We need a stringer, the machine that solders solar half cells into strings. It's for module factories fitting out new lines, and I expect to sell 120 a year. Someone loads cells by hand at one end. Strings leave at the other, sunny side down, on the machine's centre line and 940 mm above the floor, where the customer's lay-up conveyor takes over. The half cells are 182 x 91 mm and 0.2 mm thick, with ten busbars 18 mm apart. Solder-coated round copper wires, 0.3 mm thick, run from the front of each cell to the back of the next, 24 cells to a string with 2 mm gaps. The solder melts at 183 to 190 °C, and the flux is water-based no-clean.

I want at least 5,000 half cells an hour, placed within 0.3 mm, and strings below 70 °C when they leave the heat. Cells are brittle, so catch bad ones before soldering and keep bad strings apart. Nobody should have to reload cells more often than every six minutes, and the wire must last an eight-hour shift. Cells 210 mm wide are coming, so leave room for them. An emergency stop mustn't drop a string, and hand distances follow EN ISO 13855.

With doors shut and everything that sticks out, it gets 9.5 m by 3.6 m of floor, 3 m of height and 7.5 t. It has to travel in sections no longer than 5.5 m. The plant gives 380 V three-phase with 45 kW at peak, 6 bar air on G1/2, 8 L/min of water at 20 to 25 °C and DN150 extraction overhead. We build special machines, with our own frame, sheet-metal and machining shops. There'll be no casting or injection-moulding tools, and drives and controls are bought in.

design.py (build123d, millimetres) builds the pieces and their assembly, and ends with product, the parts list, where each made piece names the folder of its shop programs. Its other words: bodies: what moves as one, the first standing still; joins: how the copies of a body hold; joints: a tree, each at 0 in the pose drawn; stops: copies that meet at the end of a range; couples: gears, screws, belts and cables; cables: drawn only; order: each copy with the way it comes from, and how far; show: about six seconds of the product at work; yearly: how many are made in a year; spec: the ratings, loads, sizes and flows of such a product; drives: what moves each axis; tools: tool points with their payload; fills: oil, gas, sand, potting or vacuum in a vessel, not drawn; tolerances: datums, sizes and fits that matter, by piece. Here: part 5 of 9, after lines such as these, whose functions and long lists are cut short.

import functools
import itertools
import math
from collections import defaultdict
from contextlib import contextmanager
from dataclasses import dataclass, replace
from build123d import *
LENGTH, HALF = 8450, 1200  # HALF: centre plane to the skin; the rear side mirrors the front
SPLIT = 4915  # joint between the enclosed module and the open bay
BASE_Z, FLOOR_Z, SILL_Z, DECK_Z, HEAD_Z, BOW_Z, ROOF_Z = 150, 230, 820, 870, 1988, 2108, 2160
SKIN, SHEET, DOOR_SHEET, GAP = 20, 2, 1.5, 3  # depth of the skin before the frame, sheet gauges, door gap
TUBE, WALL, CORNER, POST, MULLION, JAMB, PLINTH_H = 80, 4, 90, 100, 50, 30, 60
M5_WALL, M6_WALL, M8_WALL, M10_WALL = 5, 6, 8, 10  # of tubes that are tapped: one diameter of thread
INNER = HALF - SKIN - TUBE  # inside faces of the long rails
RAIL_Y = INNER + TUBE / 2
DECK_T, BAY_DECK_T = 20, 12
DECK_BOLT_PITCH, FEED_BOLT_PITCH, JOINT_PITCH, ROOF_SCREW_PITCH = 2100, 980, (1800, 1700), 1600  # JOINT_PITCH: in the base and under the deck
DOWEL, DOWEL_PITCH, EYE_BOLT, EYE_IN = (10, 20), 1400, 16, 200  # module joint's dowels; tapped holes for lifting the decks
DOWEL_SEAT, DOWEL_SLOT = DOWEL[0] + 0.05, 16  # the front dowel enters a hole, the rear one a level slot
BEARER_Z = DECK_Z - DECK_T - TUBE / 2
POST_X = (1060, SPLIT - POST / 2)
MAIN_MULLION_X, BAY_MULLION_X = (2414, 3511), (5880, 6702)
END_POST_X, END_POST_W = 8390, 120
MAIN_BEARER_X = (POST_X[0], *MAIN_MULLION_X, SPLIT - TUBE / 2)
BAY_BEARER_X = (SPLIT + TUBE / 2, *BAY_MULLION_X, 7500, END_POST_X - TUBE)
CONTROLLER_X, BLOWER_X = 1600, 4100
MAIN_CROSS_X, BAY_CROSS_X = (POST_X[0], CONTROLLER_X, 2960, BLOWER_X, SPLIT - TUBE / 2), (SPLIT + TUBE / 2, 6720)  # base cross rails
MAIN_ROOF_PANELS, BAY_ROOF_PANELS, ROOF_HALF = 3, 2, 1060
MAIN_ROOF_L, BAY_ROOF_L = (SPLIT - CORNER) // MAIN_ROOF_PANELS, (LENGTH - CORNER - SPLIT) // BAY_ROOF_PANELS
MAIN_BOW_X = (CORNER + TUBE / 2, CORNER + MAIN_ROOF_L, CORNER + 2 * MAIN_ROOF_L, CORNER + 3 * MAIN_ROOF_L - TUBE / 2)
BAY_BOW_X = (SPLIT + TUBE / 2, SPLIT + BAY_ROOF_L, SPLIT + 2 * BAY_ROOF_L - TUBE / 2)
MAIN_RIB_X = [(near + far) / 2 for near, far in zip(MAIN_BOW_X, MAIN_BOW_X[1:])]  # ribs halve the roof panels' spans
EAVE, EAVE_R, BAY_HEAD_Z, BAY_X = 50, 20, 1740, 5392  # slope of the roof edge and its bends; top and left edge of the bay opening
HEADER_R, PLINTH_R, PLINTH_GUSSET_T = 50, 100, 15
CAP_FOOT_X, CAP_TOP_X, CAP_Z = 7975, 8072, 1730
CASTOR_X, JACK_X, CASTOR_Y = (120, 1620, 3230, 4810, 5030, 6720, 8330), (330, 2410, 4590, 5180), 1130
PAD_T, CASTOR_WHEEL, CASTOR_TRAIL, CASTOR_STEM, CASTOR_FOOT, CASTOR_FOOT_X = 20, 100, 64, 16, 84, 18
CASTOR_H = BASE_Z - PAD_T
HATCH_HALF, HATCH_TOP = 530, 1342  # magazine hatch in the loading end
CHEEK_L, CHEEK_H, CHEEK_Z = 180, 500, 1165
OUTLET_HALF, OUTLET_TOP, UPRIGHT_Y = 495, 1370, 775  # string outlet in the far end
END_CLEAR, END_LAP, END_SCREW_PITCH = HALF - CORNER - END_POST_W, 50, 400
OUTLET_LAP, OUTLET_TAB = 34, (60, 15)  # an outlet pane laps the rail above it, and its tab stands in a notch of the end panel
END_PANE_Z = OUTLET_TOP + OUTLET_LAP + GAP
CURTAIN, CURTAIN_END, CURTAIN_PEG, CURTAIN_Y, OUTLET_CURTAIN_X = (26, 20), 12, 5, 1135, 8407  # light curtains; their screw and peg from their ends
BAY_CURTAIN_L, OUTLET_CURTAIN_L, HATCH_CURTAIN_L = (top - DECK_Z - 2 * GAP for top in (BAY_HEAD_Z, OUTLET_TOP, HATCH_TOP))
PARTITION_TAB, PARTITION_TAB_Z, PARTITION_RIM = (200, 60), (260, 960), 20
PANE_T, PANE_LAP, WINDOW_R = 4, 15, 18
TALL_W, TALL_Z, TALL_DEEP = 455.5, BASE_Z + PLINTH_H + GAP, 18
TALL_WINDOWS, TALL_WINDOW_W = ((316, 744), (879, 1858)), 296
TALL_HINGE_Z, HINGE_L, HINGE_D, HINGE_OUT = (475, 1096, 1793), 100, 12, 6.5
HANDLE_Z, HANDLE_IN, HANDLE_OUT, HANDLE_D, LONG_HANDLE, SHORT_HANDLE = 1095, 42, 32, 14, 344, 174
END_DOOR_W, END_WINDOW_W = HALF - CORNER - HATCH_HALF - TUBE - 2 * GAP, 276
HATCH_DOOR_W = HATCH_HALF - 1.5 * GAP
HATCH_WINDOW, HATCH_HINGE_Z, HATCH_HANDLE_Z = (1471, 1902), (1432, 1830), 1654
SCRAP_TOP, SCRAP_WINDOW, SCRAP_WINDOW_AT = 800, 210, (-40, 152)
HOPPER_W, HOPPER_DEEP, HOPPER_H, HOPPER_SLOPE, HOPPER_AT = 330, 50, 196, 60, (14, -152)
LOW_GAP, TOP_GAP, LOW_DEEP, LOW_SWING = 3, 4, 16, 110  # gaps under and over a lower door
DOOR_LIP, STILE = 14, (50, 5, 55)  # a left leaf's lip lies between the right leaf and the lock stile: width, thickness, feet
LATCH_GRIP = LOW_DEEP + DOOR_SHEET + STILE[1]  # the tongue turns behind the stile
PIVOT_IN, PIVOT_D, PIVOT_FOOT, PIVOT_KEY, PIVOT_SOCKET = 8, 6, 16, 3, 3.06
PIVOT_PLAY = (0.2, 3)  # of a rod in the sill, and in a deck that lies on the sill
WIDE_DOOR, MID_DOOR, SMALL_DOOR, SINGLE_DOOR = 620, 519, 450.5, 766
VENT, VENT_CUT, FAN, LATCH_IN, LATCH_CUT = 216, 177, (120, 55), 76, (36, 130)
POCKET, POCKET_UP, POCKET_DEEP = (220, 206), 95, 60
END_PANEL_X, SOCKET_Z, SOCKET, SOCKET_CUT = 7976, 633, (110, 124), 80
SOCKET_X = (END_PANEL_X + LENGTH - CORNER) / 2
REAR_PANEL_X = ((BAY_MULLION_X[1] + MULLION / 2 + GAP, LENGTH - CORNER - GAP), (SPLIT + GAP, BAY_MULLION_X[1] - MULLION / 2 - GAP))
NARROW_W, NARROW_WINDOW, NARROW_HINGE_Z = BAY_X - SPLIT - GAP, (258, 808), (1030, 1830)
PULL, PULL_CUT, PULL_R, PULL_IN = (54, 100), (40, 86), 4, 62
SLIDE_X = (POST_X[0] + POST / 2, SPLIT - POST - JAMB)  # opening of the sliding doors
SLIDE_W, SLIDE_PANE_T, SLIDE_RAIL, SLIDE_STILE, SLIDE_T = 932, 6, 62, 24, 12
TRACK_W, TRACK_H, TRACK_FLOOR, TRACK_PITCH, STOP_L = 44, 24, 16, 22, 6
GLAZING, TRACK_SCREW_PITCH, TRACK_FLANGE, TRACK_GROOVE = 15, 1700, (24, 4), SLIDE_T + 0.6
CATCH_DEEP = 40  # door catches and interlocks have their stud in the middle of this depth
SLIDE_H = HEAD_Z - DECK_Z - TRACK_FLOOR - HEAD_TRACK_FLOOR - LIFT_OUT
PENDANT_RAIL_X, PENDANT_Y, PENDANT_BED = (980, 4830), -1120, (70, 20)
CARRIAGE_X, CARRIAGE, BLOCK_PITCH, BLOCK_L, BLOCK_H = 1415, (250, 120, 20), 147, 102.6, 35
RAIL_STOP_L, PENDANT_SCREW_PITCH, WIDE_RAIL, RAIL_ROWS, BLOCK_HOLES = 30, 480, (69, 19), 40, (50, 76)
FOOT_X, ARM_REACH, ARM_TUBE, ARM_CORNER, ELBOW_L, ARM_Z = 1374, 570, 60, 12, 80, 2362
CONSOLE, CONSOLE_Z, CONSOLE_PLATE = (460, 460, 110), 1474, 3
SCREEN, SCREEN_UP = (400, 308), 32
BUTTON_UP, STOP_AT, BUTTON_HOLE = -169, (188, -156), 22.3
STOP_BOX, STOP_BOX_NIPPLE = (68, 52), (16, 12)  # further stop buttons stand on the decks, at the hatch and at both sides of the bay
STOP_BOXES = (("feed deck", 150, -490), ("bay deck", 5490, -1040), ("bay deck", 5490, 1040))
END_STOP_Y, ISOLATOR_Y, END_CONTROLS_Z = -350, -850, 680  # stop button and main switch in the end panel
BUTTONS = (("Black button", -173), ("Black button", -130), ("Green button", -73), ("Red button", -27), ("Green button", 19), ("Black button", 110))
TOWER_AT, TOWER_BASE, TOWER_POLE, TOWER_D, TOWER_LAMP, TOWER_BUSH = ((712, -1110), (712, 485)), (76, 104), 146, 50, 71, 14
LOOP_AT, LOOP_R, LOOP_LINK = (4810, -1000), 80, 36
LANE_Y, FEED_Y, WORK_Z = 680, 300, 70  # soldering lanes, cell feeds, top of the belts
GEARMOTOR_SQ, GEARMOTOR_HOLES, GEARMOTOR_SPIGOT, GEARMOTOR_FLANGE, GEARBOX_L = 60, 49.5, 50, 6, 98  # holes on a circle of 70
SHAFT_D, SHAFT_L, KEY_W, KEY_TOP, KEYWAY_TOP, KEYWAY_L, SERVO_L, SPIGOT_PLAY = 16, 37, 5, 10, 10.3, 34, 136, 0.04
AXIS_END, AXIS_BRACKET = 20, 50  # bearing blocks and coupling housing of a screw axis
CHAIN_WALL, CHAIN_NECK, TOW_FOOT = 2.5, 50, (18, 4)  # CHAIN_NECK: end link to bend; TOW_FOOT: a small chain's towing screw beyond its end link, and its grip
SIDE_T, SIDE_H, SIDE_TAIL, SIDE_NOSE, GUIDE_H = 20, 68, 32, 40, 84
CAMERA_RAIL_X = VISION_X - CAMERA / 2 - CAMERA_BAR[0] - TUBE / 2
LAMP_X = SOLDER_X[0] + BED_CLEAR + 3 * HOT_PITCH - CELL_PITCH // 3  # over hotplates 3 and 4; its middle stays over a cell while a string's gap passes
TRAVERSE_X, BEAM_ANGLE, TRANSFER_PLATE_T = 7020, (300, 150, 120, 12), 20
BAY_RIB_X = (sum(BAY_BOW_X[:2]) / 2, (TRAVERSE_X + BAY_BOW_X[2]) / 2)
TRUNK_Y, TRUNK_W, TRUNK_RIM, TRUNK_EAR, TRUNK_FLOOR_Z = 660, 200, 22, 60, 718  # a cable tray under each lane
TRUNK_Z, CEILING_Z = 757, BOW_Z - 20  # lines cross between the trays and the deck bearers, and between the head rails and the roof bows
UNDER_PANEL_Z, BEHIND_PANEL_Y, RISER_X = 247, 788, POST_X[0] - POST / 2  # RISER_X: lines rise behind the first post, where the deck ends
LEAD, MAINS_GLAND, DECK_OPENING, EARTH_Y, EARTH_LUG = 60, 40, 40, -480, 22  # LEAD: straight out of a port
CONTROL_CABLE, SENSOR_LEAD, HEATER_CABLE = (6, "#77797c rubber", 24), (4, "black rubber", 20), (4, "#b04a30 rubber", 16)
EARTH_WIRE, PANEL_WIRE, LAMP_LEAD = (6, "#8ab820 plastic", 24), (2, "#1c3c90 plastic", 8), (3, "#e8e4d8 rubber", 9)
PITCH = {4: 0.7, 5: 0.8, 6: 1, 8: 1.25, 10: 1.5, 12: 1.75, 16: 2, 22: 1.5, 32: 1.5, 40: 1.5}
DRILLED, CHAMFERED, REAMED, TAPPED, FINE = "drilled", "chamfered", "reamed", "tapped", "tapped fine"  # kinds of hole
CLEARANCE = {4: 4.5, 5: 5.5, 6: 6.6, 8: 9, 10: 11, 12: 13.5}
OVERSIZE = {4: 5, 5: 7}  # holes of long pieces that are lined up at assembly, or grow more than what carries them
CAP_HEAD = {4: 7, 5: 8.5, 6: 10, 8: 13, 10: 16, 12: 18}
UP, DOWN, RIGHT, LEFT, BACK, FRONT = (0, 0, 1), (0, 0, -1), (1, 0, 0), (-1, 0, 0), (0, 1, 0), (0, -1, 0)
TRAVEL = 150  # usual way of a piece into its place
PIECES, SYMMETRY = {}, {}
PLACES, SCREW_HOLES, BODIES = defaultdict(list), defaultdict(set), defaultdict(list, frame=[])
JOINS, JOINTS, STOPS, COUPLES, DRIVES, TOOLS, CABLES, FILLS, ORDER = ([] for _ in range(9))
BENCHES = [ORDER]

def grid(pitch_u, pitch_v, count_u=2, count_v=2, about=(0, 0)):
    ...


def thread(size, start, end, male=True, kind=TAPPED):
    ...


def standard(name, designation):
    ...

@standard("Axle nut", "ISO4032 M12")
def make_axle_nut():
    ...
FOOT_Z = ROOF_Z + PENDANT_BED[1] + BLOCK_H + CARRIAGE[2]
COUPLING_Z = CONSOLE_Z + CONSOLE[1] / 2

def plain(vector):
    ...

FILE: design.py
@dataclass(frozen=True)
class Datum:
    """Axes on one body of the machine, from which pieces, screws and joints are placed. A mirrored datum gives the other hand."""

    origin: tuple = (0, 0, 0)
    axes: tuple = (RIGHT, BACK, UP)
    body: str = "frame"
    side: str = ""

    def way(self, local):
        return sum((Vector(axis) * amount for axis, amount in zip(self.axes, local)), Vector())

    def point(self, x=0, y=0, z=0):
        return Vector(self.origin) + self.way((x, y, z))

    @property
    def hand(self):
        return round(self.way(RIGHT).cross(self.way(BACK)).dot(self.way(UP)))

    def at(self, x=0, y=0, z=0):
        return replace(self, origin=tuple(self.point(x, y, z)))

    def facing(self, z, x=None):
        """The same place with z, and x, along other ways."""
        x = x or (BACK if z[0] else RIGHT)
        return replace(self, axes=tuple(tuple(self.way(v)) for v in (x, Vector(z).cross(Vector(x)), z)))

    def swung(self, degrees):
        return self.facing(UP, (math.cos(math.radians(degrees)), math.sin(math.radians(degrees)), 0))

    def mirrored(self, axis):
        return replace(self, axes=tuple(tuple(-Vector(v)) if name == axis else v for name, v in zip("xyz", self.axes)))

    def on(self, other):
        return replace(self, body=other.body)

    def named(self, name):
        return f"{self.side} {name}".strip()

    def place(self, name):
        """A copy here, without a step in the order of assembly; gives the copy's name."""
        if self.hand < 0:
            name += "" if SYMMETRY[name] else " mirrored"
            return self.mirrored(SYMMETRY[name]).place(name)
        PLACES[name].append(Plane(self.origin, self.axes[0], self.axes[2]))
        BODIES[self.body].append(f"{name}-{len(PLACES[name])}")
        return BODIES[self.body][-1]

    def step(self, copies, way=UP, travel=TRAVEL, **more):
        """The next step of assembly: from a way, or along a path (a list of moves outward)."""
        if isinstance(way, list):
            how = {"path": [plain(self.way(move)) for move in way]}
        else:
            how = {"from": plain(self.way(way)), "travel": travel}
        BENCHES[-1].append({"put": list(copies), **(how if BENCHES[-1] else {}), **more})

    def put(self, name, way=UP, travel=TRAVEL, **joins):
        """Places a copy as the next step, joined as the keywords say (weld=[...], glue=...)."""
        copy = self.place(name)
        self.step([copy], way, travel)
        join(copy, **joins)
        return copy

    @contextmanager
    def bench(self, name, way=UP, travel=TRAVEL, **more):
        """What is put inside is built aside, and then goes in as one."""
        BENCHES.append([])
        yield
        steps = BENCHES.pop()
        BENCHES[-1].append({"group": self.named(name), "steps": steps})
        self.step(["@" + self.named(name)], way, travel, **more)

    def joint(self, kind, name, axis, span=None, **more):
        """A hinge or slide here; gives this datum on the body that it moves."""
        name = self.named(name)
        axis = self.way(axis) * (self.hand if kind == "hinge" else 1)
        JOINTS.append({"name": name, "type": kind, "on": self.body, "moves": name, "at": plain(self.origin), "axis": plain(axis), **({"range": list(span)} if span else {}), **more})
        return replace(self, body=name)

    def hole(self, copy, diameter, top, bottom, kind=DRILLED, listed=False):
        """A hole along z in the piece of that copy; listed: its thread takes a made piece."""
        name, _, number = copy.rpartition("-")
        plane = PLACES[name][int(number) - 1]
        mouth, end = (plane.to_local_coords(self.point(z=z)) for z in (top, bottom))
        hole = (diameter, top - bottom, plain(mouth), plain((end - mouth).normalized()), kind)
        if kind in (TAPPED, FINE) and (listed or "bought" in PIECES[name]) and hole not in SCREW_HOLES[name]:
            PIECES[name].setdefault("threads", []).append(thread(diameter, plain(mouth), plain(end), False, kind))
        SCREW_HOLES[name].add(hole)

    def screws(self, size, length, spots, grip, through, into, standard="ISO4762", sunk=0, way=UP, holes=CLEARANCE, locked=None):
        """Screws from +z, their heads grip above the face of into on z = 0, counterbored by sunk; drills and taps their holes.

        One that moves with an axis or a door, or clamps less than its own diameter, has a locking coat to DIN 267-28, unless locked says otherwise.
        """
        name = f"{SCREW_NAMES[standard]} M{size}x{length}" + ", thread lock" * (grip < size or self.body != "frame" if locked is None else locked)
        PIECES[name], SYMMETRY[name] = {"bought": f"{standard} M{size}x{length}"}, "y"
        for spot in spots:
            for copy in through:
                self.at(*spot).hole(copy, holes[size], grip, 0)
            if sunk:
                self.at(*spot).hole(through[0], (CAP_HEAD[size] if standard == "ISO4762" else 2 * size) + 1, grip + sunk, grip)
            self.at(*spot).hole(into, size, 0, grip - length - math.ceil(3 * PITCH[size]), TAPPED)
        copies = [self.at(*spot, grip).place(name) for spot in spots]
        self.step(copies, way, length + sunk + 2)
        return copies

    def set_screw(self, length, hub):
        """An M6 set screw from +z through a hub, with its tip on z = 0."""
        name = f"Set screw M6x{length}, thread lock"
        PIECES[name], SYMMETRY[name] = {"bought": f"ISO4026 M6x{length}"}, "y"
        self.hole(hub, 6, length + 5, -1, TAPPED)
        self.at(z=length).put(name, travel=length + 5)


SCREW_NAMES = {"ISO4762": "Cap screw", "ISO7380": "Button screw", "ISO4017": "Hexagon screw"}
MACHINE = Datum()
SIDES = (replace(MACHINE, side="front"), replace(MACHINE.mirrored("y"), side="rear"))  # sizes are given for the front
END_WALLS = [side.facing(LEFT, FRONT).mirrored("x") for side in SIDES]  # x toward the centre plane, y up, z outward
SIDE_WALLS = [side.at(y=-HALF).facing(FRONT) for side in SIDES]  # x along the machine, y up, z outward
MEMBER = {}  # copies of the frames, decks and skin that other modules are fastened to
PORTS = {}  # plugs and hose ports, each a datum whose z points out of it
FIELD_SIDE, DUCT_SIDE = {}, {}  # the terminals of the panels' devices, which are handed out in turn
FREE_HOLES, TRAY_LOAD = {}, defaultdict(list)  # what room is left in the grommets, and what lies in the trays
STRAIGHT_OUT, UNDER_FASCIA = [(0, 0, TRAVEL)], [(0, 0, ROOF_Z - BAY_HEAD_Z)]  # ways in from beyond the frame's rails, and from below the bay's fascia
BEHIND_END_PANEL = [(0, 0, -5 * TRAVEL), (-HALF, 0, 0)]  # way in through the last cabinet


def join(copy, **joins):
    for kind, others in joins.items():
        JOINS.extend([copy, other, kind] for other in ([others] if isinstance(others, str) else others))


def stop(moving, at, *between):
    STOPS.append({"joint": moving.body, "at": at, "between": list(between)})


def copies(name, shape):
    return [Location(plane) * shape for plane in PLACES[name]]


# ---- Layout: frames and fixed skin ----
def weld_pads(side, rail, start, end):
    for name, places in (("Castor pad", CASTOR_X), ("Jack pad", JACK_X)):
        for x in (x for x in places if start < x < end):
            MEMBER[side.side, "pad", x] = side.at(x, -CASTOR_Y, BASE_Z).put(name, DOWN, weld=rail)


def fit_castors(start, end, heading):
    for side in SIDES:
        for x in (x for x in CASTOR_X if start < x < end):
            castor = side.at(x, -CASTOR_Y).swung(heading)
            castor.at(z=CASTOR_H).facing(DOWN).hole(MEMBER[side.side, "pad", x], CASTOR_STEM, 0, -PAD_T, TAPPED)
            castor.step([castor.place("Castor body"), castor.place("Castor wheel")], DOWN)


def weld_header(end, rail, posts):
    face = end.put("Header face", LEFT, weld=rail)
    end.put("Header band", weld=[face, *posts])


def bolt_down(deck, thickness, bearer, x, pitch):
    sunk = 8.5
    MACHINE.at(x, 0, DECK_Z - thickness).screws(8, thickness, grid(0, pitch, 1, 2), thickness - sunk, [deck], bearer, sunk=sunk)


def tap_for_eye_bolts(deck, thickness, start, end):
    for x, y in grid(end - start - 2 * EYE_IN, EYE_IN, about=((start + end) / 2, 0)):
        MACHINE.at(x, y, DECK_Z).hole(deck, EYE_BOLT, 0, -thickness, TAPPED)


def fit_earth_bolt(seat, carrier, port):
    seat.hole(carrier, 6, 0, -12, TAPPED)
    seat.put("Earth bolt", travel=20)
    PORTS[port] = [seat.at(way[0] * EARTH_LUG, 0, 11).facing(way) for way in (LEFT, RIGHT)]


def both(key):
    return [MEMBER[side.side, key] for side in SIDES]


def door_pairs(wall):
    """The double cabinets of one side: left edge of the opening, both leaves, their width, and the module."""
    wide = ("Wide door", "Wide latch door") if wall.side == "front" else ("Slotted door", "Slotted latch door")
    pairs = [(SLIDE_X[0] + JAMB, *wide, WIDE_DOOR, "main"),
             (MAIN_MULLION_X[0] + MULLION / 2, "Middle door", "Middle latch door", MID_DOOR, "main"),
             (MAIN_MULLION_X[1] + MULLION / 2, *wide, WIDE_DOOR, "main")]
    if wall.side == "front":
        pairs += [(SPLIT + JAMB, "Pocket door", "Small latch door", SMALL_DOOR, "bay"), (BAY_MULLION_X[1] + MULLION / 2, *wide, WIDE_DOOR, "bay")]
    return pairs


def stile_face(wall, x, width):
    return wall.at(x + 1.5 * GAP + width, (FLOOR_Z + SILL_Z) / 2, STILE[1] - LATCH_GRIP)


def weld_lock_stiles(frame, base):
    for wall in SIDE_WALLS:
        for x, _, _, width, module in door_pairs(wall):
            if module == frame and width != MID_DOOR:
                stile_face(wall, x, width).put("Lock stile", weld=[MEMBER[wall.side, base], MEMBER[wall.side, frame + " sill"]])


def build_main_frame():
    base_z, sill_z = BASE_Z + TUBE / 2, (SILL_Z + DECK_Z) / 2
    end = MEMBER["end rail"] = MACHINE.at(TUBE / 2, 0, base_z).put("End rail")
    for side in SIDES:
        corner = MEMBER[side.side, "corner"] = side.at(CORNER / 2, CORNER / 2 - HALF, BASE_Z).put("Corner post", FRONT, weld=end)
        MEMBER[side.side, "base"] = side.at(CORNER, -RAIL_Y, base_z).put("Main base rail", weld=corner)
    thick = {BLOWER_X: "Blower rail", MAIN_CROSS_X[-1]: "Main joint rail"}
    crosses = MEMBER["crosses"] = [MACHINE.at(x, 0, base_z).put(thick.get(x, "Cross rail"), weld=both("base")) for x in MAIN_CROSS_X]
    MACHINE.at(TUBE, 0, FLOOR_Z - 2 * WALL).put("Feed floor", weld=[end, *both("base")])
    MEMBER["floor"] = MACHINE.at(POST_X[0], 0, FLOOR_Z).put("Main floor", weld=crosses)
    for side in SIDES:
        rail, skin = MEMBER[side.side, "base"], side.at(y=SKIN / 2 - HALF)
        weld_pads(side, rail, 0, SPLIT)
        plinth = skin.at(CORNER, 0, BASE_Z + PLINTH_H / 2).put("Main plinth", FRONT, weld=rail)
        side.at(CORNER, PLINTH_GUSSET_T / 2 - HALF, BASE_Z + PLINTH_H).facing(FRONT).put("Plinth gusset", weld=[plinth, MEMBER[side.side, "corner"]])
        kick = MEMBER[side.side, "main kick"] = skin.at(POST_X[0] - POST / 2, 0, FLOOR_Z - SKIN / 2).put("Main kick bar", FRONT, weld=rail)
        line = side.at(y=POST / 2 - HALF)
        posts = MEMBER[side.side, "posts"] = [line.at(x, 0, FLOOR_Z).put("Tall post", weld=rail) for x in POST_X]
        mullions = [line.at(x, 0, FLOOR_Z).put("Mullion", weld=rail) for x in MAIN_MULLION_X]
        MEMBER.update({(side.side, "mullion", x): copy for x, copy in zip(MAIN_MULLION_X, mullions)})
        for post, x in zip(posts, (POST_X[0] + (POST + JAMB) / 2, POST_X[1] - (POST + JAMB) / 2)):
            skin.at(x, 0, FLOOR_Z).put("Door jamb", FRONT, weld=[post, kick])
        sill = MEMBER[side.side, "main sill"] = line.at(SLIDE_X[0], 0, sill_z).put("Main sill rail", FRONT, weld=posts + mullions)
        MEMBER[side.side, "track jamb"] = side.at(SLIDE_X[1] + JAMB / 2, 30 - HALF, DECK_Z).put("Track jamb", FRONT, weld=[posts[1], sill])
    weld_lock_stiles("main", "base")
    bearers = MEMBER["main bearers"] = []
    for x in MAIN_BEARER_X:
        ends = [posts[0 if x == MAIN_BEARER_X[0] else 1] for posts in both("posts")] if x in (MAIN_BEARER_X[0], MAIN_BEARER_X[-1]) else both("main sill")
        bearers.append(MACHINE.at(x, 0, BEARER_Z).put("Main joint rail" if x == MAIN_BEARER_X[-1] else "Deck bearer", weld=ends))
    MEMBER["joint"] = (crosses[-1], bearers[-1])
    for side in SIDES:
        side.at(0, -TRUNK_Y, TRUNK_FLOOR_Z).put("Main cable tray", DOWN, weld=bearers)
        line = side.at(y=-HATCH_HALF - TUBE / 2)
        MEMBER[side.side, "hatch post"] = line.at(TUBE / 2, 0, FLOOR_Z).put("Hatch post", weld=end)
        side.at(TUBE, -HATCH_HALF, CHEEK_Z).put("Hatch cheek", RIGHT, weld=MEMBER[side.side, "hatch post"])
        MEMBER[side.side, "wall post"] = line.at(POST_X[0] - TUBE, 0, BASE_Z).put("Spool wall post", travel=800, weld=[crosses[0], bearers[0]])
        MEMBER[side.side, "main top"] = side.at(SHEET, -RAIL_Y, (HEAD_Z + BOW_Z) / 2).put("Main top rail", weld=[MEMBER[side.side, "corner"], *MEMBER[side.side, "posts"]])
    MEMBER["hatch sill"] = MACHINE.at(TUBE / 2, 0, (SCRAP_TOP + DECK_Z - DECK_T) / 2).put("Hatch sill", LEFT, weld=both("hatch post"))
    top = MACHINE.at(z=HEAD_Z + TUBE / 2)
    head = MEMBER["head rail"] = top.at(SHEET + TUBE / 2).put("Head rail", weld=both("main top") + both("hatch post"))
    top.at(POST_X[0]).put("Cross rail", weld=both("main top") + both("wall post"))
    MEMBER["camera rail"] = top.at(CAMERA_RAIL_X).put("Camera rail", weld=both("main top"))
    bows = MACHINE.at(z=(BOW_Z + ROOF_Z - SHEET) / 2)
    MEMBER["main bows"] = [bows.at(x).put("Roof bow", weld=both("main top")) for x in MAIN_BOW_X]
    for x in MAIN_RIB_X:
        bows.at(x).put("Roof rib", weld=both("main top"))
    weld_header(MACHINE.at(z=HEAD_Z), head, both("corner"))
    for side in SIDES:
        MEMBER[side.side, "fascia"] = side.at((CORNER + SPLIT - GAP) / 2, -HALF, HEAD_Z).put("Main fascia", FRONT, weld=MEMBER["main bows"])
    MEMBER["rail bed"] = MACHINE.at(sum(PENDANT_RAIL_X) / 2, PENDANT_Y, ROOF_Z).put("Pendant rail bed", weld=MEMBER["front", "fascia"])
    fit_castors(0, SPLIT, 0)
    for side in SIDES:
        fit_spool_wall(side)
    feed = MEMBER["feed deck"] = MACHINE.at(z=DECK_Z).put("Feed deck", LEFT, POST_X[0] + TRAVEL)
    bolt_down(feed, DECK_T, MEMBER["hatch sill"], TUBE / 2, FEED_BOLT_PITCH)
    bolt_down(feed, DECK_T, bearers[0], POST_X[0] - TUBE / 4, FEED_BOLT_PITCH)
    deck = MEMBER["deck"] = MACHINE.at(POST_X[0], 0, DECK_Z).put("Main deck", RIGHT, SPLIT - POST_X[0] + TRAVEL)
    for bearer, x in zip(bearers, MAIN_BEARER_X):
        bolt_down(deck, DECK_T, bearer, x + TUBE / 4 * (x == MAIN_BEARER_X[0]), DECK_BOLT_PITCH)
    tap_for_eye_bolts(feed, DECK_T, 0, POST_X[0])
    tap_for_eye_bolts(deck, DECK_T, POST_X[0], SPLIT)


def weld_bay_door_frames(rail, kick):
    """Gives what stands between the doors under the front of the bay."""
    for name, x in zip(("Mullion", "Latch mullion"), BAY_MULLION_X):
        MEMBER["front", "mullion", x] = MACHINE.at(x, POST / 2 - HALF, FLOOR_Z).put(name, weld=rail)
    jamb = MACHINE.at(SPLIT + JAMB / 2, SKIN / 2 - HALF, FLOOR_Z).put("Door jamb", weld=kick)
    panel = MEMBER["corner panel"] = SIDE_WALLS[0].at(SOCKET_X, (FLOOR_Z + SILL_Z) / 2).put("Corner panel", weld=[kick, MEMBER["front", "far corner"]])
    return [*(MEMBER["front", "mullion", x] for x in BAY_MULLION_X), jamb, panel]


def build_bay_frame():
    base_z, sill_z = BASE_Z + TUBE / 2, (SILL_Z + DECK_Z) / 2
    dowels = [side.at(SPLIT, -DOWEL_PITCH / 2, BEARER_Z).facing(RIGHT) for side in SIDES]
    for dowel in dowels:
        dowel.hole(MEMBER["joint"][1], DOWEL[0] - 0.01, 0, -M10_WALL, REAMED)
        dowel.at(z=-DOWEL[1] / 2).put("Joint dowel", press=MEMBER["joint"][1])
    with MACHINE.bench("bay frame", RIGHT):
        end = MACHINE.at(LENGTH - TUBE / 2, 0, base_z).put("End rail")
        for side in SIDES:
            corner = MEMBER[side.side, "far corner"] = side.at(LENGTH - CORNER / 2, CORNER / 2 - HALF, BASE_Z).put("Corner post", FRONT, weld=end)
            MEMBER[side.side, "bay base"] = side.at(SPLIT, -RAIL_Y, base_z).put("Bay base rail", weld=corner)
        crosses = [MACHINE.at(x, 0, base_z).put("Bay joint rail" if x == BAY_CROSS_X[0] else "Cross rail", weld=both("bay base")) for x in BAY_CROSS_X]
        MEMBER["bay floor"] = MACHINE.at(SPLIT, 0, FLOOR_Z).put("Bay floor", weld=[end, *crosses])
        for side in SIDES:
            rail, skin, line = MEMBER[side.side, "bay base"], side.at(y=SKIN / 2 - HALF), side.at(y=POST / 2 - HALF)
            weld_pads(side, rail, SPLIT, LENGTH)
            skin.at(SPLIT, 0, BASE_Z + PLINTH_H / 2).put("Bay plinth", FRONT, weld=rail)
            kick = MEMBER[side.side, "bay kick"] = skin.at(SPLIT, 0, FLOOR_Z - SKIN / 2).put("Bay kick bar", FRONT, weld=rail)
            legs = [side.at(SPLIT + TUBE / 2, -INNER - MULLION / 2, FLOOR_Z).put("Bay leg", weld=rail)]
            MEMBER[side.side, "end post"] = side.at(END_POST_X, -END_CLEAR - END_POST_W / 2, FLOOR_Z).put("End post", RIGHT, weld=[end, MEMBER[side.side, "far corner"]])
            legs += weld_bay_door_frames(rail, kick) if side.side == "front" else [line.at(BAY_MULLION_X[1], 0, FLOOR_Z).put("Mullion", weld=rail)]
            sill = MEMBER[side.side, "bay sill"] = line.at(SPLIT, 0, sill_z).put("Bay sill rail", FRONT, weld=[*legs, MEMBER[side.side, "far corner"]])
            posts = MEMBER[side.side, "bay posts"] = [side.at(x, -RAIL_Y, DECK_Z).put("Bay post", weld=sill) for x in (SPLIT + TUBE / 2, BAY_X - TUBE / 2)]
            MEMBER[side.side, "bay top"] = side.at(SPLIT, -RAIL_Y, (HEAD_Z + BOW_Z) / 2).put("Bay top rail", weld=[*posts, MEMBER[side.side, "far corner"]])
        weld_lock_stiles("bay", "bay base")
        for name, span in zip(("Short rear panel", "Long rear panel"), REAR_PANEL_X):
            SIDE_WALLS[1].at(sum(span) / 2, (FLOOR_Z + SILL_Z) / 2).put(name, weld=[MEMBER["rear", "bay kick"], MEMBER["rear", "bay sill"]])
        MEMBER["bay bearers"] = [MACHINE.at(x, 0, DECK_Z - BAY_DECK_T - TUBE / 2).put("Bay joint rail" if x == BAY_BEARER_X[0] else "Deck bearer", weld=both("bay sill")) for x in BAY_BEARER_X]
        for side in SIDES:
            side.at(0, -TRUNK_Y, TRUNK_FLOOR_Z).put("Bay cable tray", DOWN, weld=MEMBER["bay bearers"])
        MEMBER["partition"] = MACHINE.at(BAY_X - TUBE / 2, 0, OUTLET_TOP + MULLION / 2).put("Partition rail", RIGHT, weld=[posts[1] for posts in both("bay posts")])
        outlet = MEMBER["outlet rail"] = MACHINE.at(END_POST_X, 0, OUTLET_TOP + MULLION / 2).put("Outlet rail", RIGHT, weld=both("end post"))
        uprights = [side.at(END_POST_X, -UPRIGHT_Y, OUTLET_TOP + MULLION).put("End upright", weld=outlet) for side in SIDES]
        head = MACHINE.at(LENGTH - SHEET - TUBE / 2, 0, HEAD_Z + TUBE / 2).put("Cross rail", weld=both("bay top") + both("end post") + uprights)
        bows = MACHINE.at(z=(BOW_Z + ROOF_Z - SHEET) / 2)
        MEMBER["bay bows"] = [bows.at(x).put("Roof bow", weld=both("bay top")) for x in BAY_BOW_X]
        for x in BAY_RIB_X:
            bows.at(x).put("Roof rib", weld=both("bay top"))
        MEMBER["transfer bridge"] = bows.at(TRAVERSE_X).put("Transfer bridge", weld=both("bay top"))
        weld_header(MACHINE.at(LENGTH, 0, HEAD_Z).swung(180), head, both("far corner"))
        MEMBER["end panel"] = MACHINE.at(LENGTH, 0, (FLOOR_Z + DECK_Z) / 2).facing(RIGHT).put("End panel", weld=[end, *both("far corner")])
        for side, wall in zip(SIDES, SIDE_WALLS):
            fascia = side.at(SPLIT, -HALF, HEAD_Z).put("Bay fascia", FRONT, weld=MEMBER["bay bows"])
            wall.at(CAP_FOOT_X, CAP_Z, SHEET / 2).put("Fascia cap", glue=fascia)
        socket = SIDE_WALLS[0].at(SOCKET_X, SOCKET_Z)
        socket.put("Service socket", snap=MEMBER["corner panel"])
        PORTS["socket"] = socket.facing(DOWN)
        fit_castors(SPLIT, LENGTH, -160)
        deck = MEMBER["bay deck"] = MACHINE.at(SPLIT, 0, DECK_Z).put("Bay deck", LEFT, LENGTH - SPLIT + TRAVEL)
        for bearer, x in zip(MEMBER["bay bearers"], BAY_BEARER_X):
            bolt_down(deck, BAY_DECK_T, bearer, x, DECK_BOLT_PITCH)
        tap_for_eye_bolts(deck, BAY_DECK_T, SPLIT, END_POST_X)
    dowels[0].facing(DOWN).hole(MEMBER["bay bearers"][0], DOWEL_SEAT, 0, -M10_WALL, REAMED)
    for z, pitch, near, far in zip((base_z, BEARER_Z), JOINT_PITCH, MEMBER["joint"], (crosses[0], MEMBER["bay bearers"][0])):
        MACHINE.at(SPLIT, 0, z).facing(RIGHT).screws(10, 90, grid(pitch, 0, 2, 1), TUBE, [far], near)
    for module, x, thickness in (("main", MAIN_BEARER_X[-1], DECK_T), ("bay", BAY_BEARER_X[0], BAY_DECK_T)):
        rail = MEMBER[f"{module} bearers"][-1 if x < SPLIT else 0]
        fit_earth_bolt(MACHINE.at(x, EARTH_Y, DECK_Z - thickness - TUBE).facing(DOWN), rail, f"{module} earth")


def fit_roof():
    roof = MACHINE.at(z=ROOF_Z - SHEET)
    runs = ((("Tower roof panel", "Main roof panel", "Exhaust roof panel"), CORNER, MAIN_ROOF_L, MEMBER["main bows"]),
            (("Bay roof panel",) * BAY_ROOF_PANELS, SPLIT, BAY_ROOF_L, MEMBER["bay bows"]))
    for names, start, length, bows in runs:
        for k, name in enumerate(names):
            with roof.bench(f"{name.lower()} {k + 1}"):
                panel = MEMBER[name] = roof.at(start + (k + 0.5) * length).put(name)
                for side in SIDES if name == "Exhaust roof panel" else ():
                    side.at(LAMP_X, -LANE_Y, ROOF_Z).put("Exhaust reducer", weld=panel)
            for edge, inward in ((k, 1), (k + 1, -1)):
                roof.at(start + edge * length + inward * TUBE / 4).screws(5, 10, grid(0, ROOF_SCREW_PITCH, 1, 2), SHEET, [panel], bows[edge], "ISO7380", holes=OVERSIZE)


def fit_partition():
    """It comes in flat through the side of the bay, and is swung down about its upper edge."""
    foot = MACHINE.at(BAY_X + DOOR_SHEET, 0, DECK_Z)
    sheet, swing = foot.facing(RIGHT).place("Partition"), {"at": plain(foot.point(z=HEAD_Z - DECK_Z)), "axis": FRONT, "angle": 90}
    foot.step([sheet], [(TRAVEL, 0, 0), (0, 0, OUTLET_TOP - HEAD_Z), (0, -2 * HALF, 0)], turn=swing)
    for side in SIDES:
        seat = side.at(BAY_X - TUBE / 2, -INNER, DECK_Z).facing(BACK, LEFT)
        seat.screws(6, 10, [(0, z) for z in PARTITION_TAB_Z], DOOR_SHEET, [sheet], MEMBER[side.side, "bay posts"][1], "ISO7380", way=[(0, 0, POST), (TRAVEL, 0, 0), (0, 0, -HALF)])


def fit_end_panes():
    walls, line = [side.at(END_POST_X + TUBE / 2).facing(RIGHT) for side in SIDES], -END_CLEAR - END_LAP / 2
    for wall, post in zip(walls, both("end post")):
        lower = wall.at(-OUTLET_HALF, DECK_Z, PANE_T).put("Outlet pane", [(0, OUTLET_TAB[1], 0), *STRAIGHT_OUT])
        for spots, carrier in ((grid(0, END_SCREW_PITCH, 1, 2, (line, (OUTLET_TOP + DECK_Z) / 2)), post), ([(-OUTLET_HALF - END_LAP, OUTLET_TOP + OUTLET_LAP / 2)], MEMBER["outlet rail"])):
            wall.screws(5, 16, spots, 2 * PANE_T, [lower], carrier, "ISO7380", holes=OVERSIZE)
    middle = (END_PANE_Z + HEAD_Z - GAP) / 2
    pane = walls[0].at(0, middle).put("End pane")
    for wall, post in zip(walls, both("end post")):
        wall.screws(5, 10, grid(0, END_SCREW_PITCH, 1, 2, (line, middle)), PANE_T, [pane], post, "ISO7380", holes=OVERSIZE, locked=False)


def fit_light_curtains(side):
    """One field closes each side of the bay, one the magazine hatch, and one the string outlet; a string passes that one through a single beam."""
    bars = (("Bay light curtain", BAY_CURTAIN_L, (BAY_X, -CURTAIN_Y), RIGHT, BACK, MEMBER[side.side, "bay posts"][1]),
            ("Bay light curtain", BAY_CURTAIN_L, (LENGTH - CORNER, -CURTAIN_Y), LEFT, BACK, MEMBER[side.side, "far corner"]),
            ("Outlet light curtain", OUTLET_CURTAIN_L, (OUTLET_CURTAIN_X, -END_CLEAR), BACK, LEFT, MEMBER[side.side, "end post"]),
            ("Hatch light curtain", HATCH_CURTAIN_L, (TUBE / 2, -HATCH_HALF), BACK, RIGHT, MEMBER[side.side, "hatch post"]))
    for name, length, spot, looks, inward, post in bars:
        seat, reach = side.at(*spot, DECK_Z + GAP + length / 2).facing(looks, UP), length / 2 - CURTAIN_END
        seat.at(-reach).hole(post, CURTAIN_PEG, 0, -M10_WALL)
        bar = seat.place(name)
        side.step([bar], [(POST if looks == BACK else 3 * TRAVEL) * Vector(looks), -2 * TRAVEL * Vector(inward)])
        seat.screws(5, 16, [(reach, 0)], CURTAIN[1] / 2, [bar], post, sunk=CURTAIN[1] / 2)
        head = side.at(*spot, DECK_Z + length - 3 * CURTAIN_END).facing(looks, inward)
        PORTS.setdefault("hatch curtains" if inward == RIGHT else side.named("curtains"), []).append(head.at(CURTAIN[0] / 2, 0, CURTAIN[1] - CONTROL_CABLE[0]).facing(RIGHT))


# ---- Layout: doors ----
def fit_catch(behind, name, rail, way=UP, loop=None):
    """A catch or interlock under a rail; the datum lies on the rail's underside, at the back of the shut door."""
    seat = behind.at(z=-CATCH_DEEP / 2).facing(FRONT)
    seat.hole(rail, 6, 0, -10, TAPPED)
    seat.put(name, way, 20)
    if name != "Door catch":
        PORTS.setdefault(loop or behind.named("guards"), []).append(behind.at(0, -11, -CATCH_DEEP).facing(DOWN))


@contextmanager
def hung_on_rod(edge, name, piece_name, width, top, above, below, **more):
    """A lower door whose hinged edge is at the datum; it is fitted out on the bench, then hung on a rod that is screwed down through the sill."""
    pivot = edge.at(PIVOT_IN, FLOOR_Z, -PIVOT_IN)
    leaf = edge.at(width / 2, (FLOOR_Z + LOW_GAP + top - TOP_GAP) / 2).on(pivot.joint("hinge", name, FRONT, (0, LOW_SWING), **more))
    with edge.bench(name):
        door = leaf.put(piece_name)
        yield leaf, door
    rod = pivot.facing(BACK)
    for flange in (rod.at(z=top - FLOOR_Z - TOP_GAP), rod.at(z=LOW_GAP).facing(DOWN)):
        flange.hole(door, PIVOT_D + 0.2, 0, -2 * DOOR_SHEET)
    for member, play in zip(above, PIVOT_PLAY):
        rod.hole(member, PIVOT_D + play, DECK_Z - FLOOR_Z, top - FLOOR_Z)
    rod.hole(below, PIVOT_D, 0, -SKIN)
    rod.hole(below, PIVOT_D, 0, -WALL if below == MEMBER["end rail"] else -SKIN, TAPPED, listed=True)
    rod.put("Pivot rod", travel=DECK_Z - FLOOR_Z + SKIN)


def hang_lower_door(edge, name, piece_name, width, module, after):
    """after: the latch, and the leaf, that must be opened first."""
    latched, members = "latch" in piece_name or piece_name == "Single door", ([MEMBER[edge.side, module + " sill"]], MEMBER[edge.side, module + " kick"])
    with hung_on_rod(edge, name, piece_name, width, SILL_Z, *members, after={edge.named(joint): 90 for joint in after}) as (leaf, door):
        if piece_name == "Pocket door":
            leaf.at(0, POCKET_UP, -DOOR_SHEET - POCKET_DEEP).facing(DOWN, LEFT).put("Door pocket", weld=door)
        elif "Slotted" not in piece_name:
            leaf.put("Filter fan", snap=door)
            lead, sill = leaf.at(z=10 - FAN[1]), edge.at(LEAD, TRUNK_Z, 10 - FAN[1])  # the lead rises beside the pivot, where it twists as the door opens
            PORTS.setdefault(edge.named("fans"), []).append([lead.at(-FAN[0] / 2), lead.at(LEAD - width / 2), sill, sill.at(z=FAN[1] - POST - 20)])
    if latched:  # the tongue is threaded through the cut-out, and turns behind the stile
        seat = (leaf if leaf.hand > 0 else leaf.mirrored("y")).at(width / 2 - LATCH_IN)
        cam = seat.joint("hinge", name + " latch", UP, (0, 90)).place("Latch cam")
        seat.step([cam], [(0, -LATCH_IN / 2, 0), *STRAIGHT_OUT], turn={"at": plain(seat.origin), "axis": plain(seat.way(UP)), "angle": 90})
        seat.put("Latch housing", snap=door)


def fit_lower_doors(wall):
    if wall.side == "front":
        fit_catch(wall.at(BAY_MULLION_X[1] - POST, SILL_Z, -LOW_DEEP), "Door catch", MEMBER[wall.side, "bay sill"])
        hang_lower_door(wall.at(BAY_MULLION_X[0] + MULLION / 2 + GAP), "single door", "Single door", SINGLE_DOOR, "bay", ["single door latch"])
    for k, (x, left, right, width, module) in enumerate(door_pairs(wall), 1):
        face = stile_face(wall, x, width)
        if width == MID_DOOR:  # this stile comes out for the lane panel
            stile = face.put("Lock stile")
            for way, rail in ((BACK, "base"), (FRONT, "main sill")):
                foot = face.at(0, way[1] * (FLOOR_Z - SILL_Z) / 2, LOW_DEEP + DOOR_SHEET - SKIN - TUBE / 2).facing(way)
                foot.screws(5, 10, [(0, 0)], STILE[1], [stile], MEMBER[wall.side, rail], "ISO7380")
        first = f"cabinet {k} right door"
        hang_lower_door(wall.at(x + GAP), f"cabinet {k} left door", left, width, module, [first + " latch", first])
        hang_lower_door(wall.at(x + 2 * (GAP + width)).mirrored("x"), first, right, width, module, [first + " latch"])


def fit_scrap_door(wall):
    above = [MEMBER["hatch sill"], MEMBER["feed deck"]]
    fit_catch(wall.at(-MULLION, SCRAP_TOP, -LOW_DEEP), "Door interlock", above[0], loop="scrap guards")
    with hung_on_rod(wall.at(GAP - HATCH_HALF), "scrap door", "Scrap door", HATCH_DOOR_W, SCRAP_TOP, above, MEMBER["end rail"]) as (leaf, door):
        leaf.at(*HOPPER_AT).put("Hopper", weld=door)
        leaf.at(*SCRAP_WINDOW_AT, -DOOR_SHEET).put("Scrap pane", DOWN, glue=door)


def hang_glazed_door(edge, name, piece_name, width, foot, jamb, hinge_z, panes, handle, swing, inside=False):
    """A door on lift-off hinges at the datum's edge; inside: the knuckles lie behind it, so that it folds against its neighbour."""
    pin = edge.at(-GAP / 2, 0, -TALL_DEEP - HINGE_OUT).mirrored("z") if inside else edge.at(-GAP / 2, 0, HINGE_OUT)
    moving = pin.at(y=hinge_z[0]).joint("hinge", name, FRONT, (0, swing), lifts_off=True, **({"after": {edge.body: 90}} if inside else {}))
    leaf = edge.at(width / 2).on(moving)
    with edge.bench(name, DOWN if inside else UP):
        door = leaf.at(y=(foot + HEAD_Z - GAP) / 2).put(piece_name)
        for z in hinge_z:
            halves = [pin.at(y=z).place("Fold hinge pin leaf" if inside else "Hinge pin leaf"), pin.at(y=z).on(moving).place("Hinge socket leaf")]
            edge.step(halves, LEFT)
            join(halves[0], weld=jamb)
            join(halves[1], weld=door)
        for pane_name, z in panes:
            leaf.at(0, z, -DOOR_SHEET).put(pane_name, DOWN, glue=door)
        if handle:
            handle_name, span, z = handle
            seat = leaf.at(width / 2 - HANDLE_IN, z)
            seat.facing(DOWN).screws(6, 10, grid(0, span, 1, 2), DOOR_SHEET, [door], seat.put(handle_name), "ISO7380")
        else:
            leaf.at(width / 2 - PULL_IN, (foot + HEAD_Z - GAP) / 2).put("Door pull", snap=door)
    return moving, door


def fit_glazed_doors(wall, end):
    panes = [(name, sum(window) / 2) for name, window in zip(("Lower pane", "Upper pane"), TALL_WINDOWS)]
    bar, corner = ("Long handle", LONG_HANDLE, HANDLE_Z), MEMBER[wall.side, "corner"]
    for x, rail in ((CORNER + 1.5 * GAP + TALL_W, "main top"), (POST_X[0] - POST, "main top"), (SPLIT + TUBE + MULLION, "bay top")):
        fit_catch(wall.at(x, HEAD_Z, -TALL_DEEP), "Door interlock", MEMBER[wall.side, rail])
    for x in (-HATCH_HALF - TUBE - POST, -MULLION):
        fit_catch(end.at(x, HEAD_Z, -TALL_DEEP), "Door interlock", MEMBER["head rail"])
    with wall.bench("spool doors"):
        first, door = hang_glazed_door(wall.at(CORNER + GAP), "corner door", "Corner door", TALL_W, TALL_Z, corner, TALL_HINGE_Z, panes, bar, 180)
        hang_glazed_door(wall.at(CORNER + 2 * GAP + TALL_W).on(first), "folding door", "Folding door", TALL_W, TALL_Z, door, TALL_HINGE_Z[::2], panes, bar, 180, inside=True)
    hang_glazed_door(end.at(CORNER + GAP - HALF), "end door", "End door", END_DOOR_W, FLOOR_Z + GAP, corner, TALL_HINGE_Z[::2], panes, bar, 180)
    hang_glazed_door(end.at(GAP - HATCH_HALF), "hatch door", "Hatch door", HATCH_DOOR_W, HATCH_TOP, MEMBER[wall.side, "hatch post"], HATCH_HINGE_Z,
                     [("Hatch pane", sum(HATCH_WINDOW) / 2)], ("Short handle", SHORT_HANDLE, HATCH_HANDLE_Z), 160)
    hang_glazed_door(wall.at(BAY_X).mirrored("x"), "narrow door", "Narrow door", NARROW_W, DECK_Z + GAP, MEMBER[wall.side, "bay posts"][1], NARROW_HINGE_Z,
                     [("Narrow pane", (DECK_Z + HEAD_Z) / 2)], None, 180)


def build_sliding_door(shut, name, ends):
    """A door drawn shut, with its pull at -x; it opens toward +x. ends: the copies that stop it, shut and open."""
    travel = (SLIDE_X[1] - SLIDE_X[0] - STOP_L) / 2 - SLIDE_W
    leaf = shut.joint("slide", name, RIGHT, (0, travel), lifts_off=True)
    with leaf.bench(name, BACK):
        frame, behind = leaf.at(z=SLIDE_T / 2).put("Sliding door frame"), leaf.at(z=SLIDE_T / 2 - DOOR_SHEET)
        glass = behind.at(z=-SLIDE_PANE_T / 2).put("Sliding pane", DOWN, glue=frame)
        behind.at(PULL_IN - SLIDE_W / 2).put("Pane pull", snap=glass)
    for at, other in zip((0, travel), ends):
        stop(leaf, at, frame, other)


def fit_sliding_doors(side, wall):
    middle, half = sum(SLIDE_X) / 2, (SLIDE_X[1] - SLIDE_X[0]) / 2
    lower = side.at(middle, TRACK_W / 2 - HALF, DECK_Z)
    upper, inward = lower.at(z=HEAD_Z - DECK_Z).mirrored("z"), [*STRAIGHT_OUT, (0, TRAVEL, 0)]
    with side.bench("sliding doors", FRONT):
        track = lower.put("Sill track")
        lower.put("Track liner", rests=track)
        buffer = lower.at(z=TRACK_FLOOR).facing(RIGHT).put("Track stop", BACK, glue=track)
        for groove, y in (("inner", TRACK_PITCH / 2), ("outer", -TRACK_PITCH / 2)):
            centre = wall.at(middle, DECK_Z + TRACK_FLOOR + SLIDE_H / 2, -TRACK_W / 2 - y)
            for end, datum, jamb in (("left", centre, MEMBER[side.side, "posts"][0]), ("right", centre.mirrored("x"), MEMBER[side.side, "track jamb"])):
                if groove == "inner":
                    build_sliding_door(datum.at(SLIDE_W / 2 - half), f"{groove} {end} sliding door", (jamb, buffer))
                else:
                    build_sliding_door(datum.at(-(SLIDE_W + STOP_L) / 2).mirrored("x"), f"{groove} {end} sliding door", (buffer, jamb))
        head = upper.put("Door track", DOWN)
    for seat, copy, member in ((lower, track, "main sill"), (upper, head, "main top")):
        seat.screws(5, 10, grid(TRACK_SCREW_PITCH, 0, 3, 1, (0, (TRACK_W + TRACK_FLANGE[0]) / 2)), TRACK_FLANGE[1], [copy], MEMBER[side.side, member], "ISO7380",
                    way=inward, holes=OVERSIZE)
    for x in (POST - half, 0, half - POST):  # the middle one reads both outer doors
        fit_catch(wall.at(middle + x, HEAD_Z, -TRACK_W - TRACK_FLANGE[0]), "Track interlock", MEMBER[side.side, "main top"], [(0, 0, TRAVEL), (0, -TRAVEL, 0)])

# ---- Layout: pendant and towers ----
def fit_pendant():
    start, end = PENDANT_RAIL_X
    bed = MACHINE.at(0, PENDANT_Y, ROOF_Z + PENDANT_BED[1])
    reach = RAIL_STOP_L + (BLOCK_PITCH + BLOCK_L) / 2
    span = tuple(round(x - CARRIAGE_X, 1) for x in (start + reach, end - reach))
    slide = bed.at(CARRIAGE_X).joint("slide", "pendant travel", RIGHT, span)
    rail = bed.at((start + end) / 2).place("Pendant rail")
    blocks = [slide.at(hand * BLOCK_PITCH / 2).place("Pendant rail block") for hand in (-1, 1)]
    bed.step([rail, *blocks])
    bed.at((start + end) / 2, RAIL_ROWS / 2).screws(6, 20, grid(PENDANT_SCREW_PITCH, 0, 8, 1), 10, [rail], MEMBER["rail bed"], sunk=WIDE_RAIL[1] - 10)
    for x, at, carriage_block in zip((start + RAIL_STOP_L / 2, end - RAIL_STOP_L / 2), span, blocks):
        buffer = bed.at(x).put("Pendant rail stop")
        bed.at(x).screws(8, 30, [(0, 0)], 20, [buffer], MEMBER["rail bed"], sunk=10)
        stop(slide, at, carriage_block, buffer)
    plate = slide.at(z=BLOCK_H).put("Pendant carriage")
    for hand, carriage_block in zip((-1, 1), blocks):
        slide.at(hand * BLOCK_PITCH / 2, 0, BLOCK_H).screws(8, 20, grid(*BLOCK_HOLES), 11.5, [plate], carriage_block, sunk=CARRIAGE[2] - 11.5)
    seat = MACHINE.at(FOOT_X, PENDANT_Y, FOOT_Z).on(slide)
    arm = seat.at(z=25).joint("hinge", "pendant arm", UP, (-30, 30)).at(z=-25)
    console = arm.at(0, -ARM_REACH, COUPLING_Z + 40 - FOOT_Z).joint("hinge", "console", UP, (-150, 150)).at(z=CONSOLE_Z - COUPLING_Z - 40).facing(FRONT)
    foot, enclosure = seat.place("Arm foot"), console.place("Console enclosure")
    lever = arm.at(-48, -ARM_REACH, COUPLING_Z + 48 - FOOT_Z).facing(LEFT, FRONT).place("Coupling lever")
    seat.step([foot, arm.place("Support arm"), enclosure, lever])
    seat.screws(8, 20, grid(86, 86), 10, [foot], plate)
    front = console.at(z=CONSOLE[2] / 2)
    with front.bench("console front"):
        panel = front.put("Console plate")
        front.at(0, SCREEN_UP).put("Touch screen", snap=panel)
        for name, x in BUTTONS:
            front.at(x, BUTTON_UP).put(name, snap=panel)
        front.step([front.at(*STOP_AT).place(name) for name in ("Emergency stop collar", "Emergency stop head")])
        front.at(*STOP_AT, -CONSOLE_PLATE).put("Button ring", DOWN)
    front.at(z=-CONSOLE_PLATE).screws(4, 10, grid(CONSOLE[0] - 36, CONSOLE[1] - 36), CONSOLE_PLATE, [panel], enclosure, "ISO7380", holes=OVERSIZE)
    loop = MACHINE.at(*LOOP_AT, ROOF_Z)
    loop.screws(4, 8, grid(0, 30, 1, 2, (-142, 0)), 4, [loop.put("Cable loop")], MEMBER["Exhaust roof panel"], "ISO7380")
    through_arm = [seat.at(TRAVEL, LOOP_AT[1] - PENDANT_Y, ROOF_Z + 5 - FOOT_Z), seat.at(0, LOOP_AT[1] - PENDANT_Y, 5), seat.at(z=5),
                   arm.at(z=ARM_Z - FOOT_Z), arm.at(0, -ARM_REACH, ARM_Z - FOOT_Z), arm.at(0, -ARM_REACH, COUPLING_Z - 45 - FOOT_Z)]
    wire_pendant(loop, through_arm, front)


def wire_pendant(loop, through_arm, front):
    """Three cables rise through the roof, and run through the chain and the arm; the buttons go to the touch screen's inputs."""
    screen, outlet = front.at(0, SCREEN_UP, -55).facing(DOWN), loop.at(-TRAVEL - MULLION, 0, LOOP_LINK / 2)
    outlet.hole(MEMBER["Exhaust roof panel"], DECK_OPENING, 0, -LOOP_LINK)
    level(outlet, ROOF_Z).put("Hose bush", travel=SIDE_T, snap=MEMBER["Exhaust roof panel"])
    chain = [level(outlet, CEILING_Z), outlet, *round_bend(loop, LOOP_LINK, 2 * LOOP_R), loop.at(-190, 0, 2 * LOOP_R - LOOP_LINK / 2 - 23), loop.at(-1000, 0, 5)]
    loads = (("control terminals", screen.at(-40)), ("controller", screen), ("safety relay", front.at(*STOP_AT, -47).facing(DOWN)))
    for (source, load), (offset, _) in zip(loads, grid(6.5, 0, 3, 1)):
        way = [corner.at(y=-offset) for corner in chain] + [corner.at(offset) for corner in through_arm]
        connect(CONTROL_CABLE, terminal(source), load, [*way, front.at(offset, CONSOLE[1] / 2 - 50, -80)], 30, "riser")
    for k, (_, x) in enumerate(BUTTONS):
        for pole in (-5, 5):
            contact, plug = front.at(x + pole, BUTTON_UP, -47).facing(DOWN), screen.at(20 * k + pole - 60, 110)
            line(PANEL_WIRE, [plug, plug.at(z=20), contact.at(z=28), contact])


def fit_stop_buttons():
    for deck, x, y in STOP_BOXES:
        seat = MACHINE.at(x, y, DECK_Z)
        seat.hole(MEMBER[deck], STOP_BOX_NIPPLE[0], 0, -DECK_T, TAPPED)
        seat.step([seat.place("Emergency stop box"), seat.at(z=STOP_BOX[1]).place("Emergency stop box head")], travel=SIDE_T)
        from_tray = [MACHINE.at(RISER_X + TRAVEL, y, TRUNK_Z)] * (x < RISER_X)
        connect(CONTROL_CABLE, terminal("safety relay"), seat.at(z=-STOP_BOX_NIPPLE[1]).facing(DOWN), from_tray, DECK_Z - STOP_BOX_NIPPLE[1] - TRUNK_Z)
    seat = MACHINE.at(LENGTH, END_STOP_Y, END_CONTROLS_Z).facing(RIGHT)
    seat.hole(MEMBER["end panel"], BUTTON_HOLE, 0, -DOOR_SHEET)
    seat.step([seat.place(name) for name in ("Emergency stop collar", "Emergency stop head")])
    seat.at(z=-DOOR_SHEET).put("Button ring", BEHIND_END_PANEL)
    connect(CONTROL_CABLE, terminal("safety relay"), seat.at(z=-47).facing(DOWN), lead=TRAVEL)


def fit_towers():
    for side, (x, y), sheet in zip(SIDES, TOWER_AT, (MEMBER["front", "fascia"], MEMBER["Tower roof panel"])):
        foot = MACHINE.at(x, y, ROOF_Z)
        base = foot.place("Tower base")
        foot.step([base, *[foot.at(z=TOWER_BASE[1] + TOWER_POLE + k * TOWER_LAMP).place(name) for k, name in enumerate(("Amber lamp", "Green lamp", "Red lamp"))]])
        foot.screws(4, 8, grid(TOWER_BASE[0] + 20, 0, 2, 1), 4, [base], sheet, "ISO7380")
        foot.hole(sheet, TOWER_BUSH, 0, -SHEET)
        riser = side.at(RISER_X, 1.5 * SIDE_T - INNER, CEILING_Z)
        connect(CONTROL_CABLE, terminal(side.named("station")), foot.facing(DOWN), [*past_deck(riser), riser.at(x - RISER_X)], 25)


# ---- Layout: drives ----
def drive(moving, by, rated, peak, speed, brake=False):
    DRIVES.append({"joint": moving.body, "by": list(by), "rated": rated, "peak": peak, "speed": speed, "brake": brake})


def tool(datum, copy, payload):
    TOOLS.append({"on": copy, "at": plain(datum.origin), "payload_kg": payload})


def fit_screw_axis(seat, axis, name, drawn_at, way=UP, positive=RIGHT):
    """An axis whose free run starts at the seat and goes along +x; gives the datum on its table, the table and the base."""
    span = sorted(positive[0] * end for end in (-drawn_at, axis.stroke - drawn_at))
    top = seat.at(drawn_at + axis.table / 2, 0, axis.top).joint("slide", name, positive, span)
    rotor = seat.at(z=axis.centre).joint("hinge", name + " screw", tuple(-seat.hand * v for v in positive))
    base, motor = seat.place(f"{axis.name} axis base"), seat.at(-AXIS_END - AXIS_BRACKET, 0, axis.centre).place(f"{axis.name} servo motor")
    table, screw = top.at(z=-axis.top).place(f"{axis.name} axis table"), rotor.place(f"{axis.name} ball screw")
    seat.step([base, motor, screw, table], way)
    PORTS[top.body] = seat.at(6 - AXIS_END - AXIS_BRACKET - axis.motor_length / 2, axis.motor / 2 + 9, axis.centre).facing(BACK)
    COUPLES.append({"follows": rotor.body, "drive": top.body, "ratio": 360 / axis.lead, "between": [screw, table], "unit": True})
    drive(top, (motor, screw), axis.thrust, 3 * axis.thrust, axis.speed, axis.brake)
    return top, table, base


def bolt_screw_axis(seat, axis, base, carrier, grip, sunk=0):
    """Four screws from behind, through the carrier into the base."""
    seat.at(axis.run / 2).facing(DOWN).screws(6, max(grip + 10, 16), grid(0.8 * axis.run, axis.width / 2), grip, [carrier], base, sunk=sunk, way=STRAIGHT_OUT)


def round_bend(foot, link, height):
    """The corners of a line through a chain's bend, which stands on the datum and bulges toward +x."""
    radius = (height - link) / 2
    turn = radius * math.tan(math.radians(22.5))
    return [foot.at(x, 0, height / 2 + z) for x, z in ((turn, -radius), (radius, -turn), (radius, turn), (turn, radius))]


def fit_drag_chain(foot, moving, name, chain, axis, carrier, way=UP):
    """A chain that lies along +x from the datum, under its end link; lists the way through it, from the fixed end, in PORTS; gives the towed end and its copy."""
    towed = foot.on(moving)
    run, bend = foot.place(f"{name} chain run"), towed.place(f"{name} chain bend")
    foot.step([run, bend], way)
    anchor = foot.at(axis.stroke + 1.5 * chain.pitch)
    anchor.screws(4, 8, [(0, 0)], CHAIN_WALL, [run], carrier, "ISO7380")
    corners = round_bend(towed.at(-CHAIN_NECK).mirrored("x"), chain.link, chain.height)
    PORTS[moving.body, "chain"] = [anchor.at(LEAD, 0, chain.link / 2), *corners, towed.at(LEAD + chain.pitch, 0, chain.height - chain.link / 2)]
    return towed.at(z=chain.height), bend


def fit_gearmotor(seat, moving, carrier, speed):
    """Flange on z = 0, keyed shaft toward +z; gives the place on the shaft for the hub's set screw."""
    motor, shaft = seat.place("Gearmotor case"), seat.on(moving).place("Gearmotor shaft")
    seat.step([motor, shaft], DOWN)
    for u, v in grid(GEARMOTOR_HOLES, GEARMOTOR_HOLES):  # each comes in from its corner, between the gearbox's flanges
        seat.facing(DOWN).screws(5, 16, [(u, v)], GEARMOTOR_FLANGE, [motor], carrier, way=[(0, 0, 20), (u, v, 0), *STRAIGHT_OUT], locked=True)
    PORTS[moving.body] = seat.at(GEARMOTOR_SQ / 2 + 9, 0, 6 - GEARBOX_L - SERVO_L / 2).facing(RIGHT)
    drive(moving, (motor, shaft), 23, 55, speed, True)
    return seat.at(-SHAFT_D / 2, 0, SHAFT_L - 7).on(moving).facing(LEFT)


def fit_bearing(seat, moving, shaft):
    """Gives the outer ring."""
    outer, inner = seat.place("Bearing outer ring"), seat.on(moving).place("Bearing inner ring")
    seat.step([outer, inner], UP, 2 * SIDE_T)
    join(inner, press=shaft)
    return outer
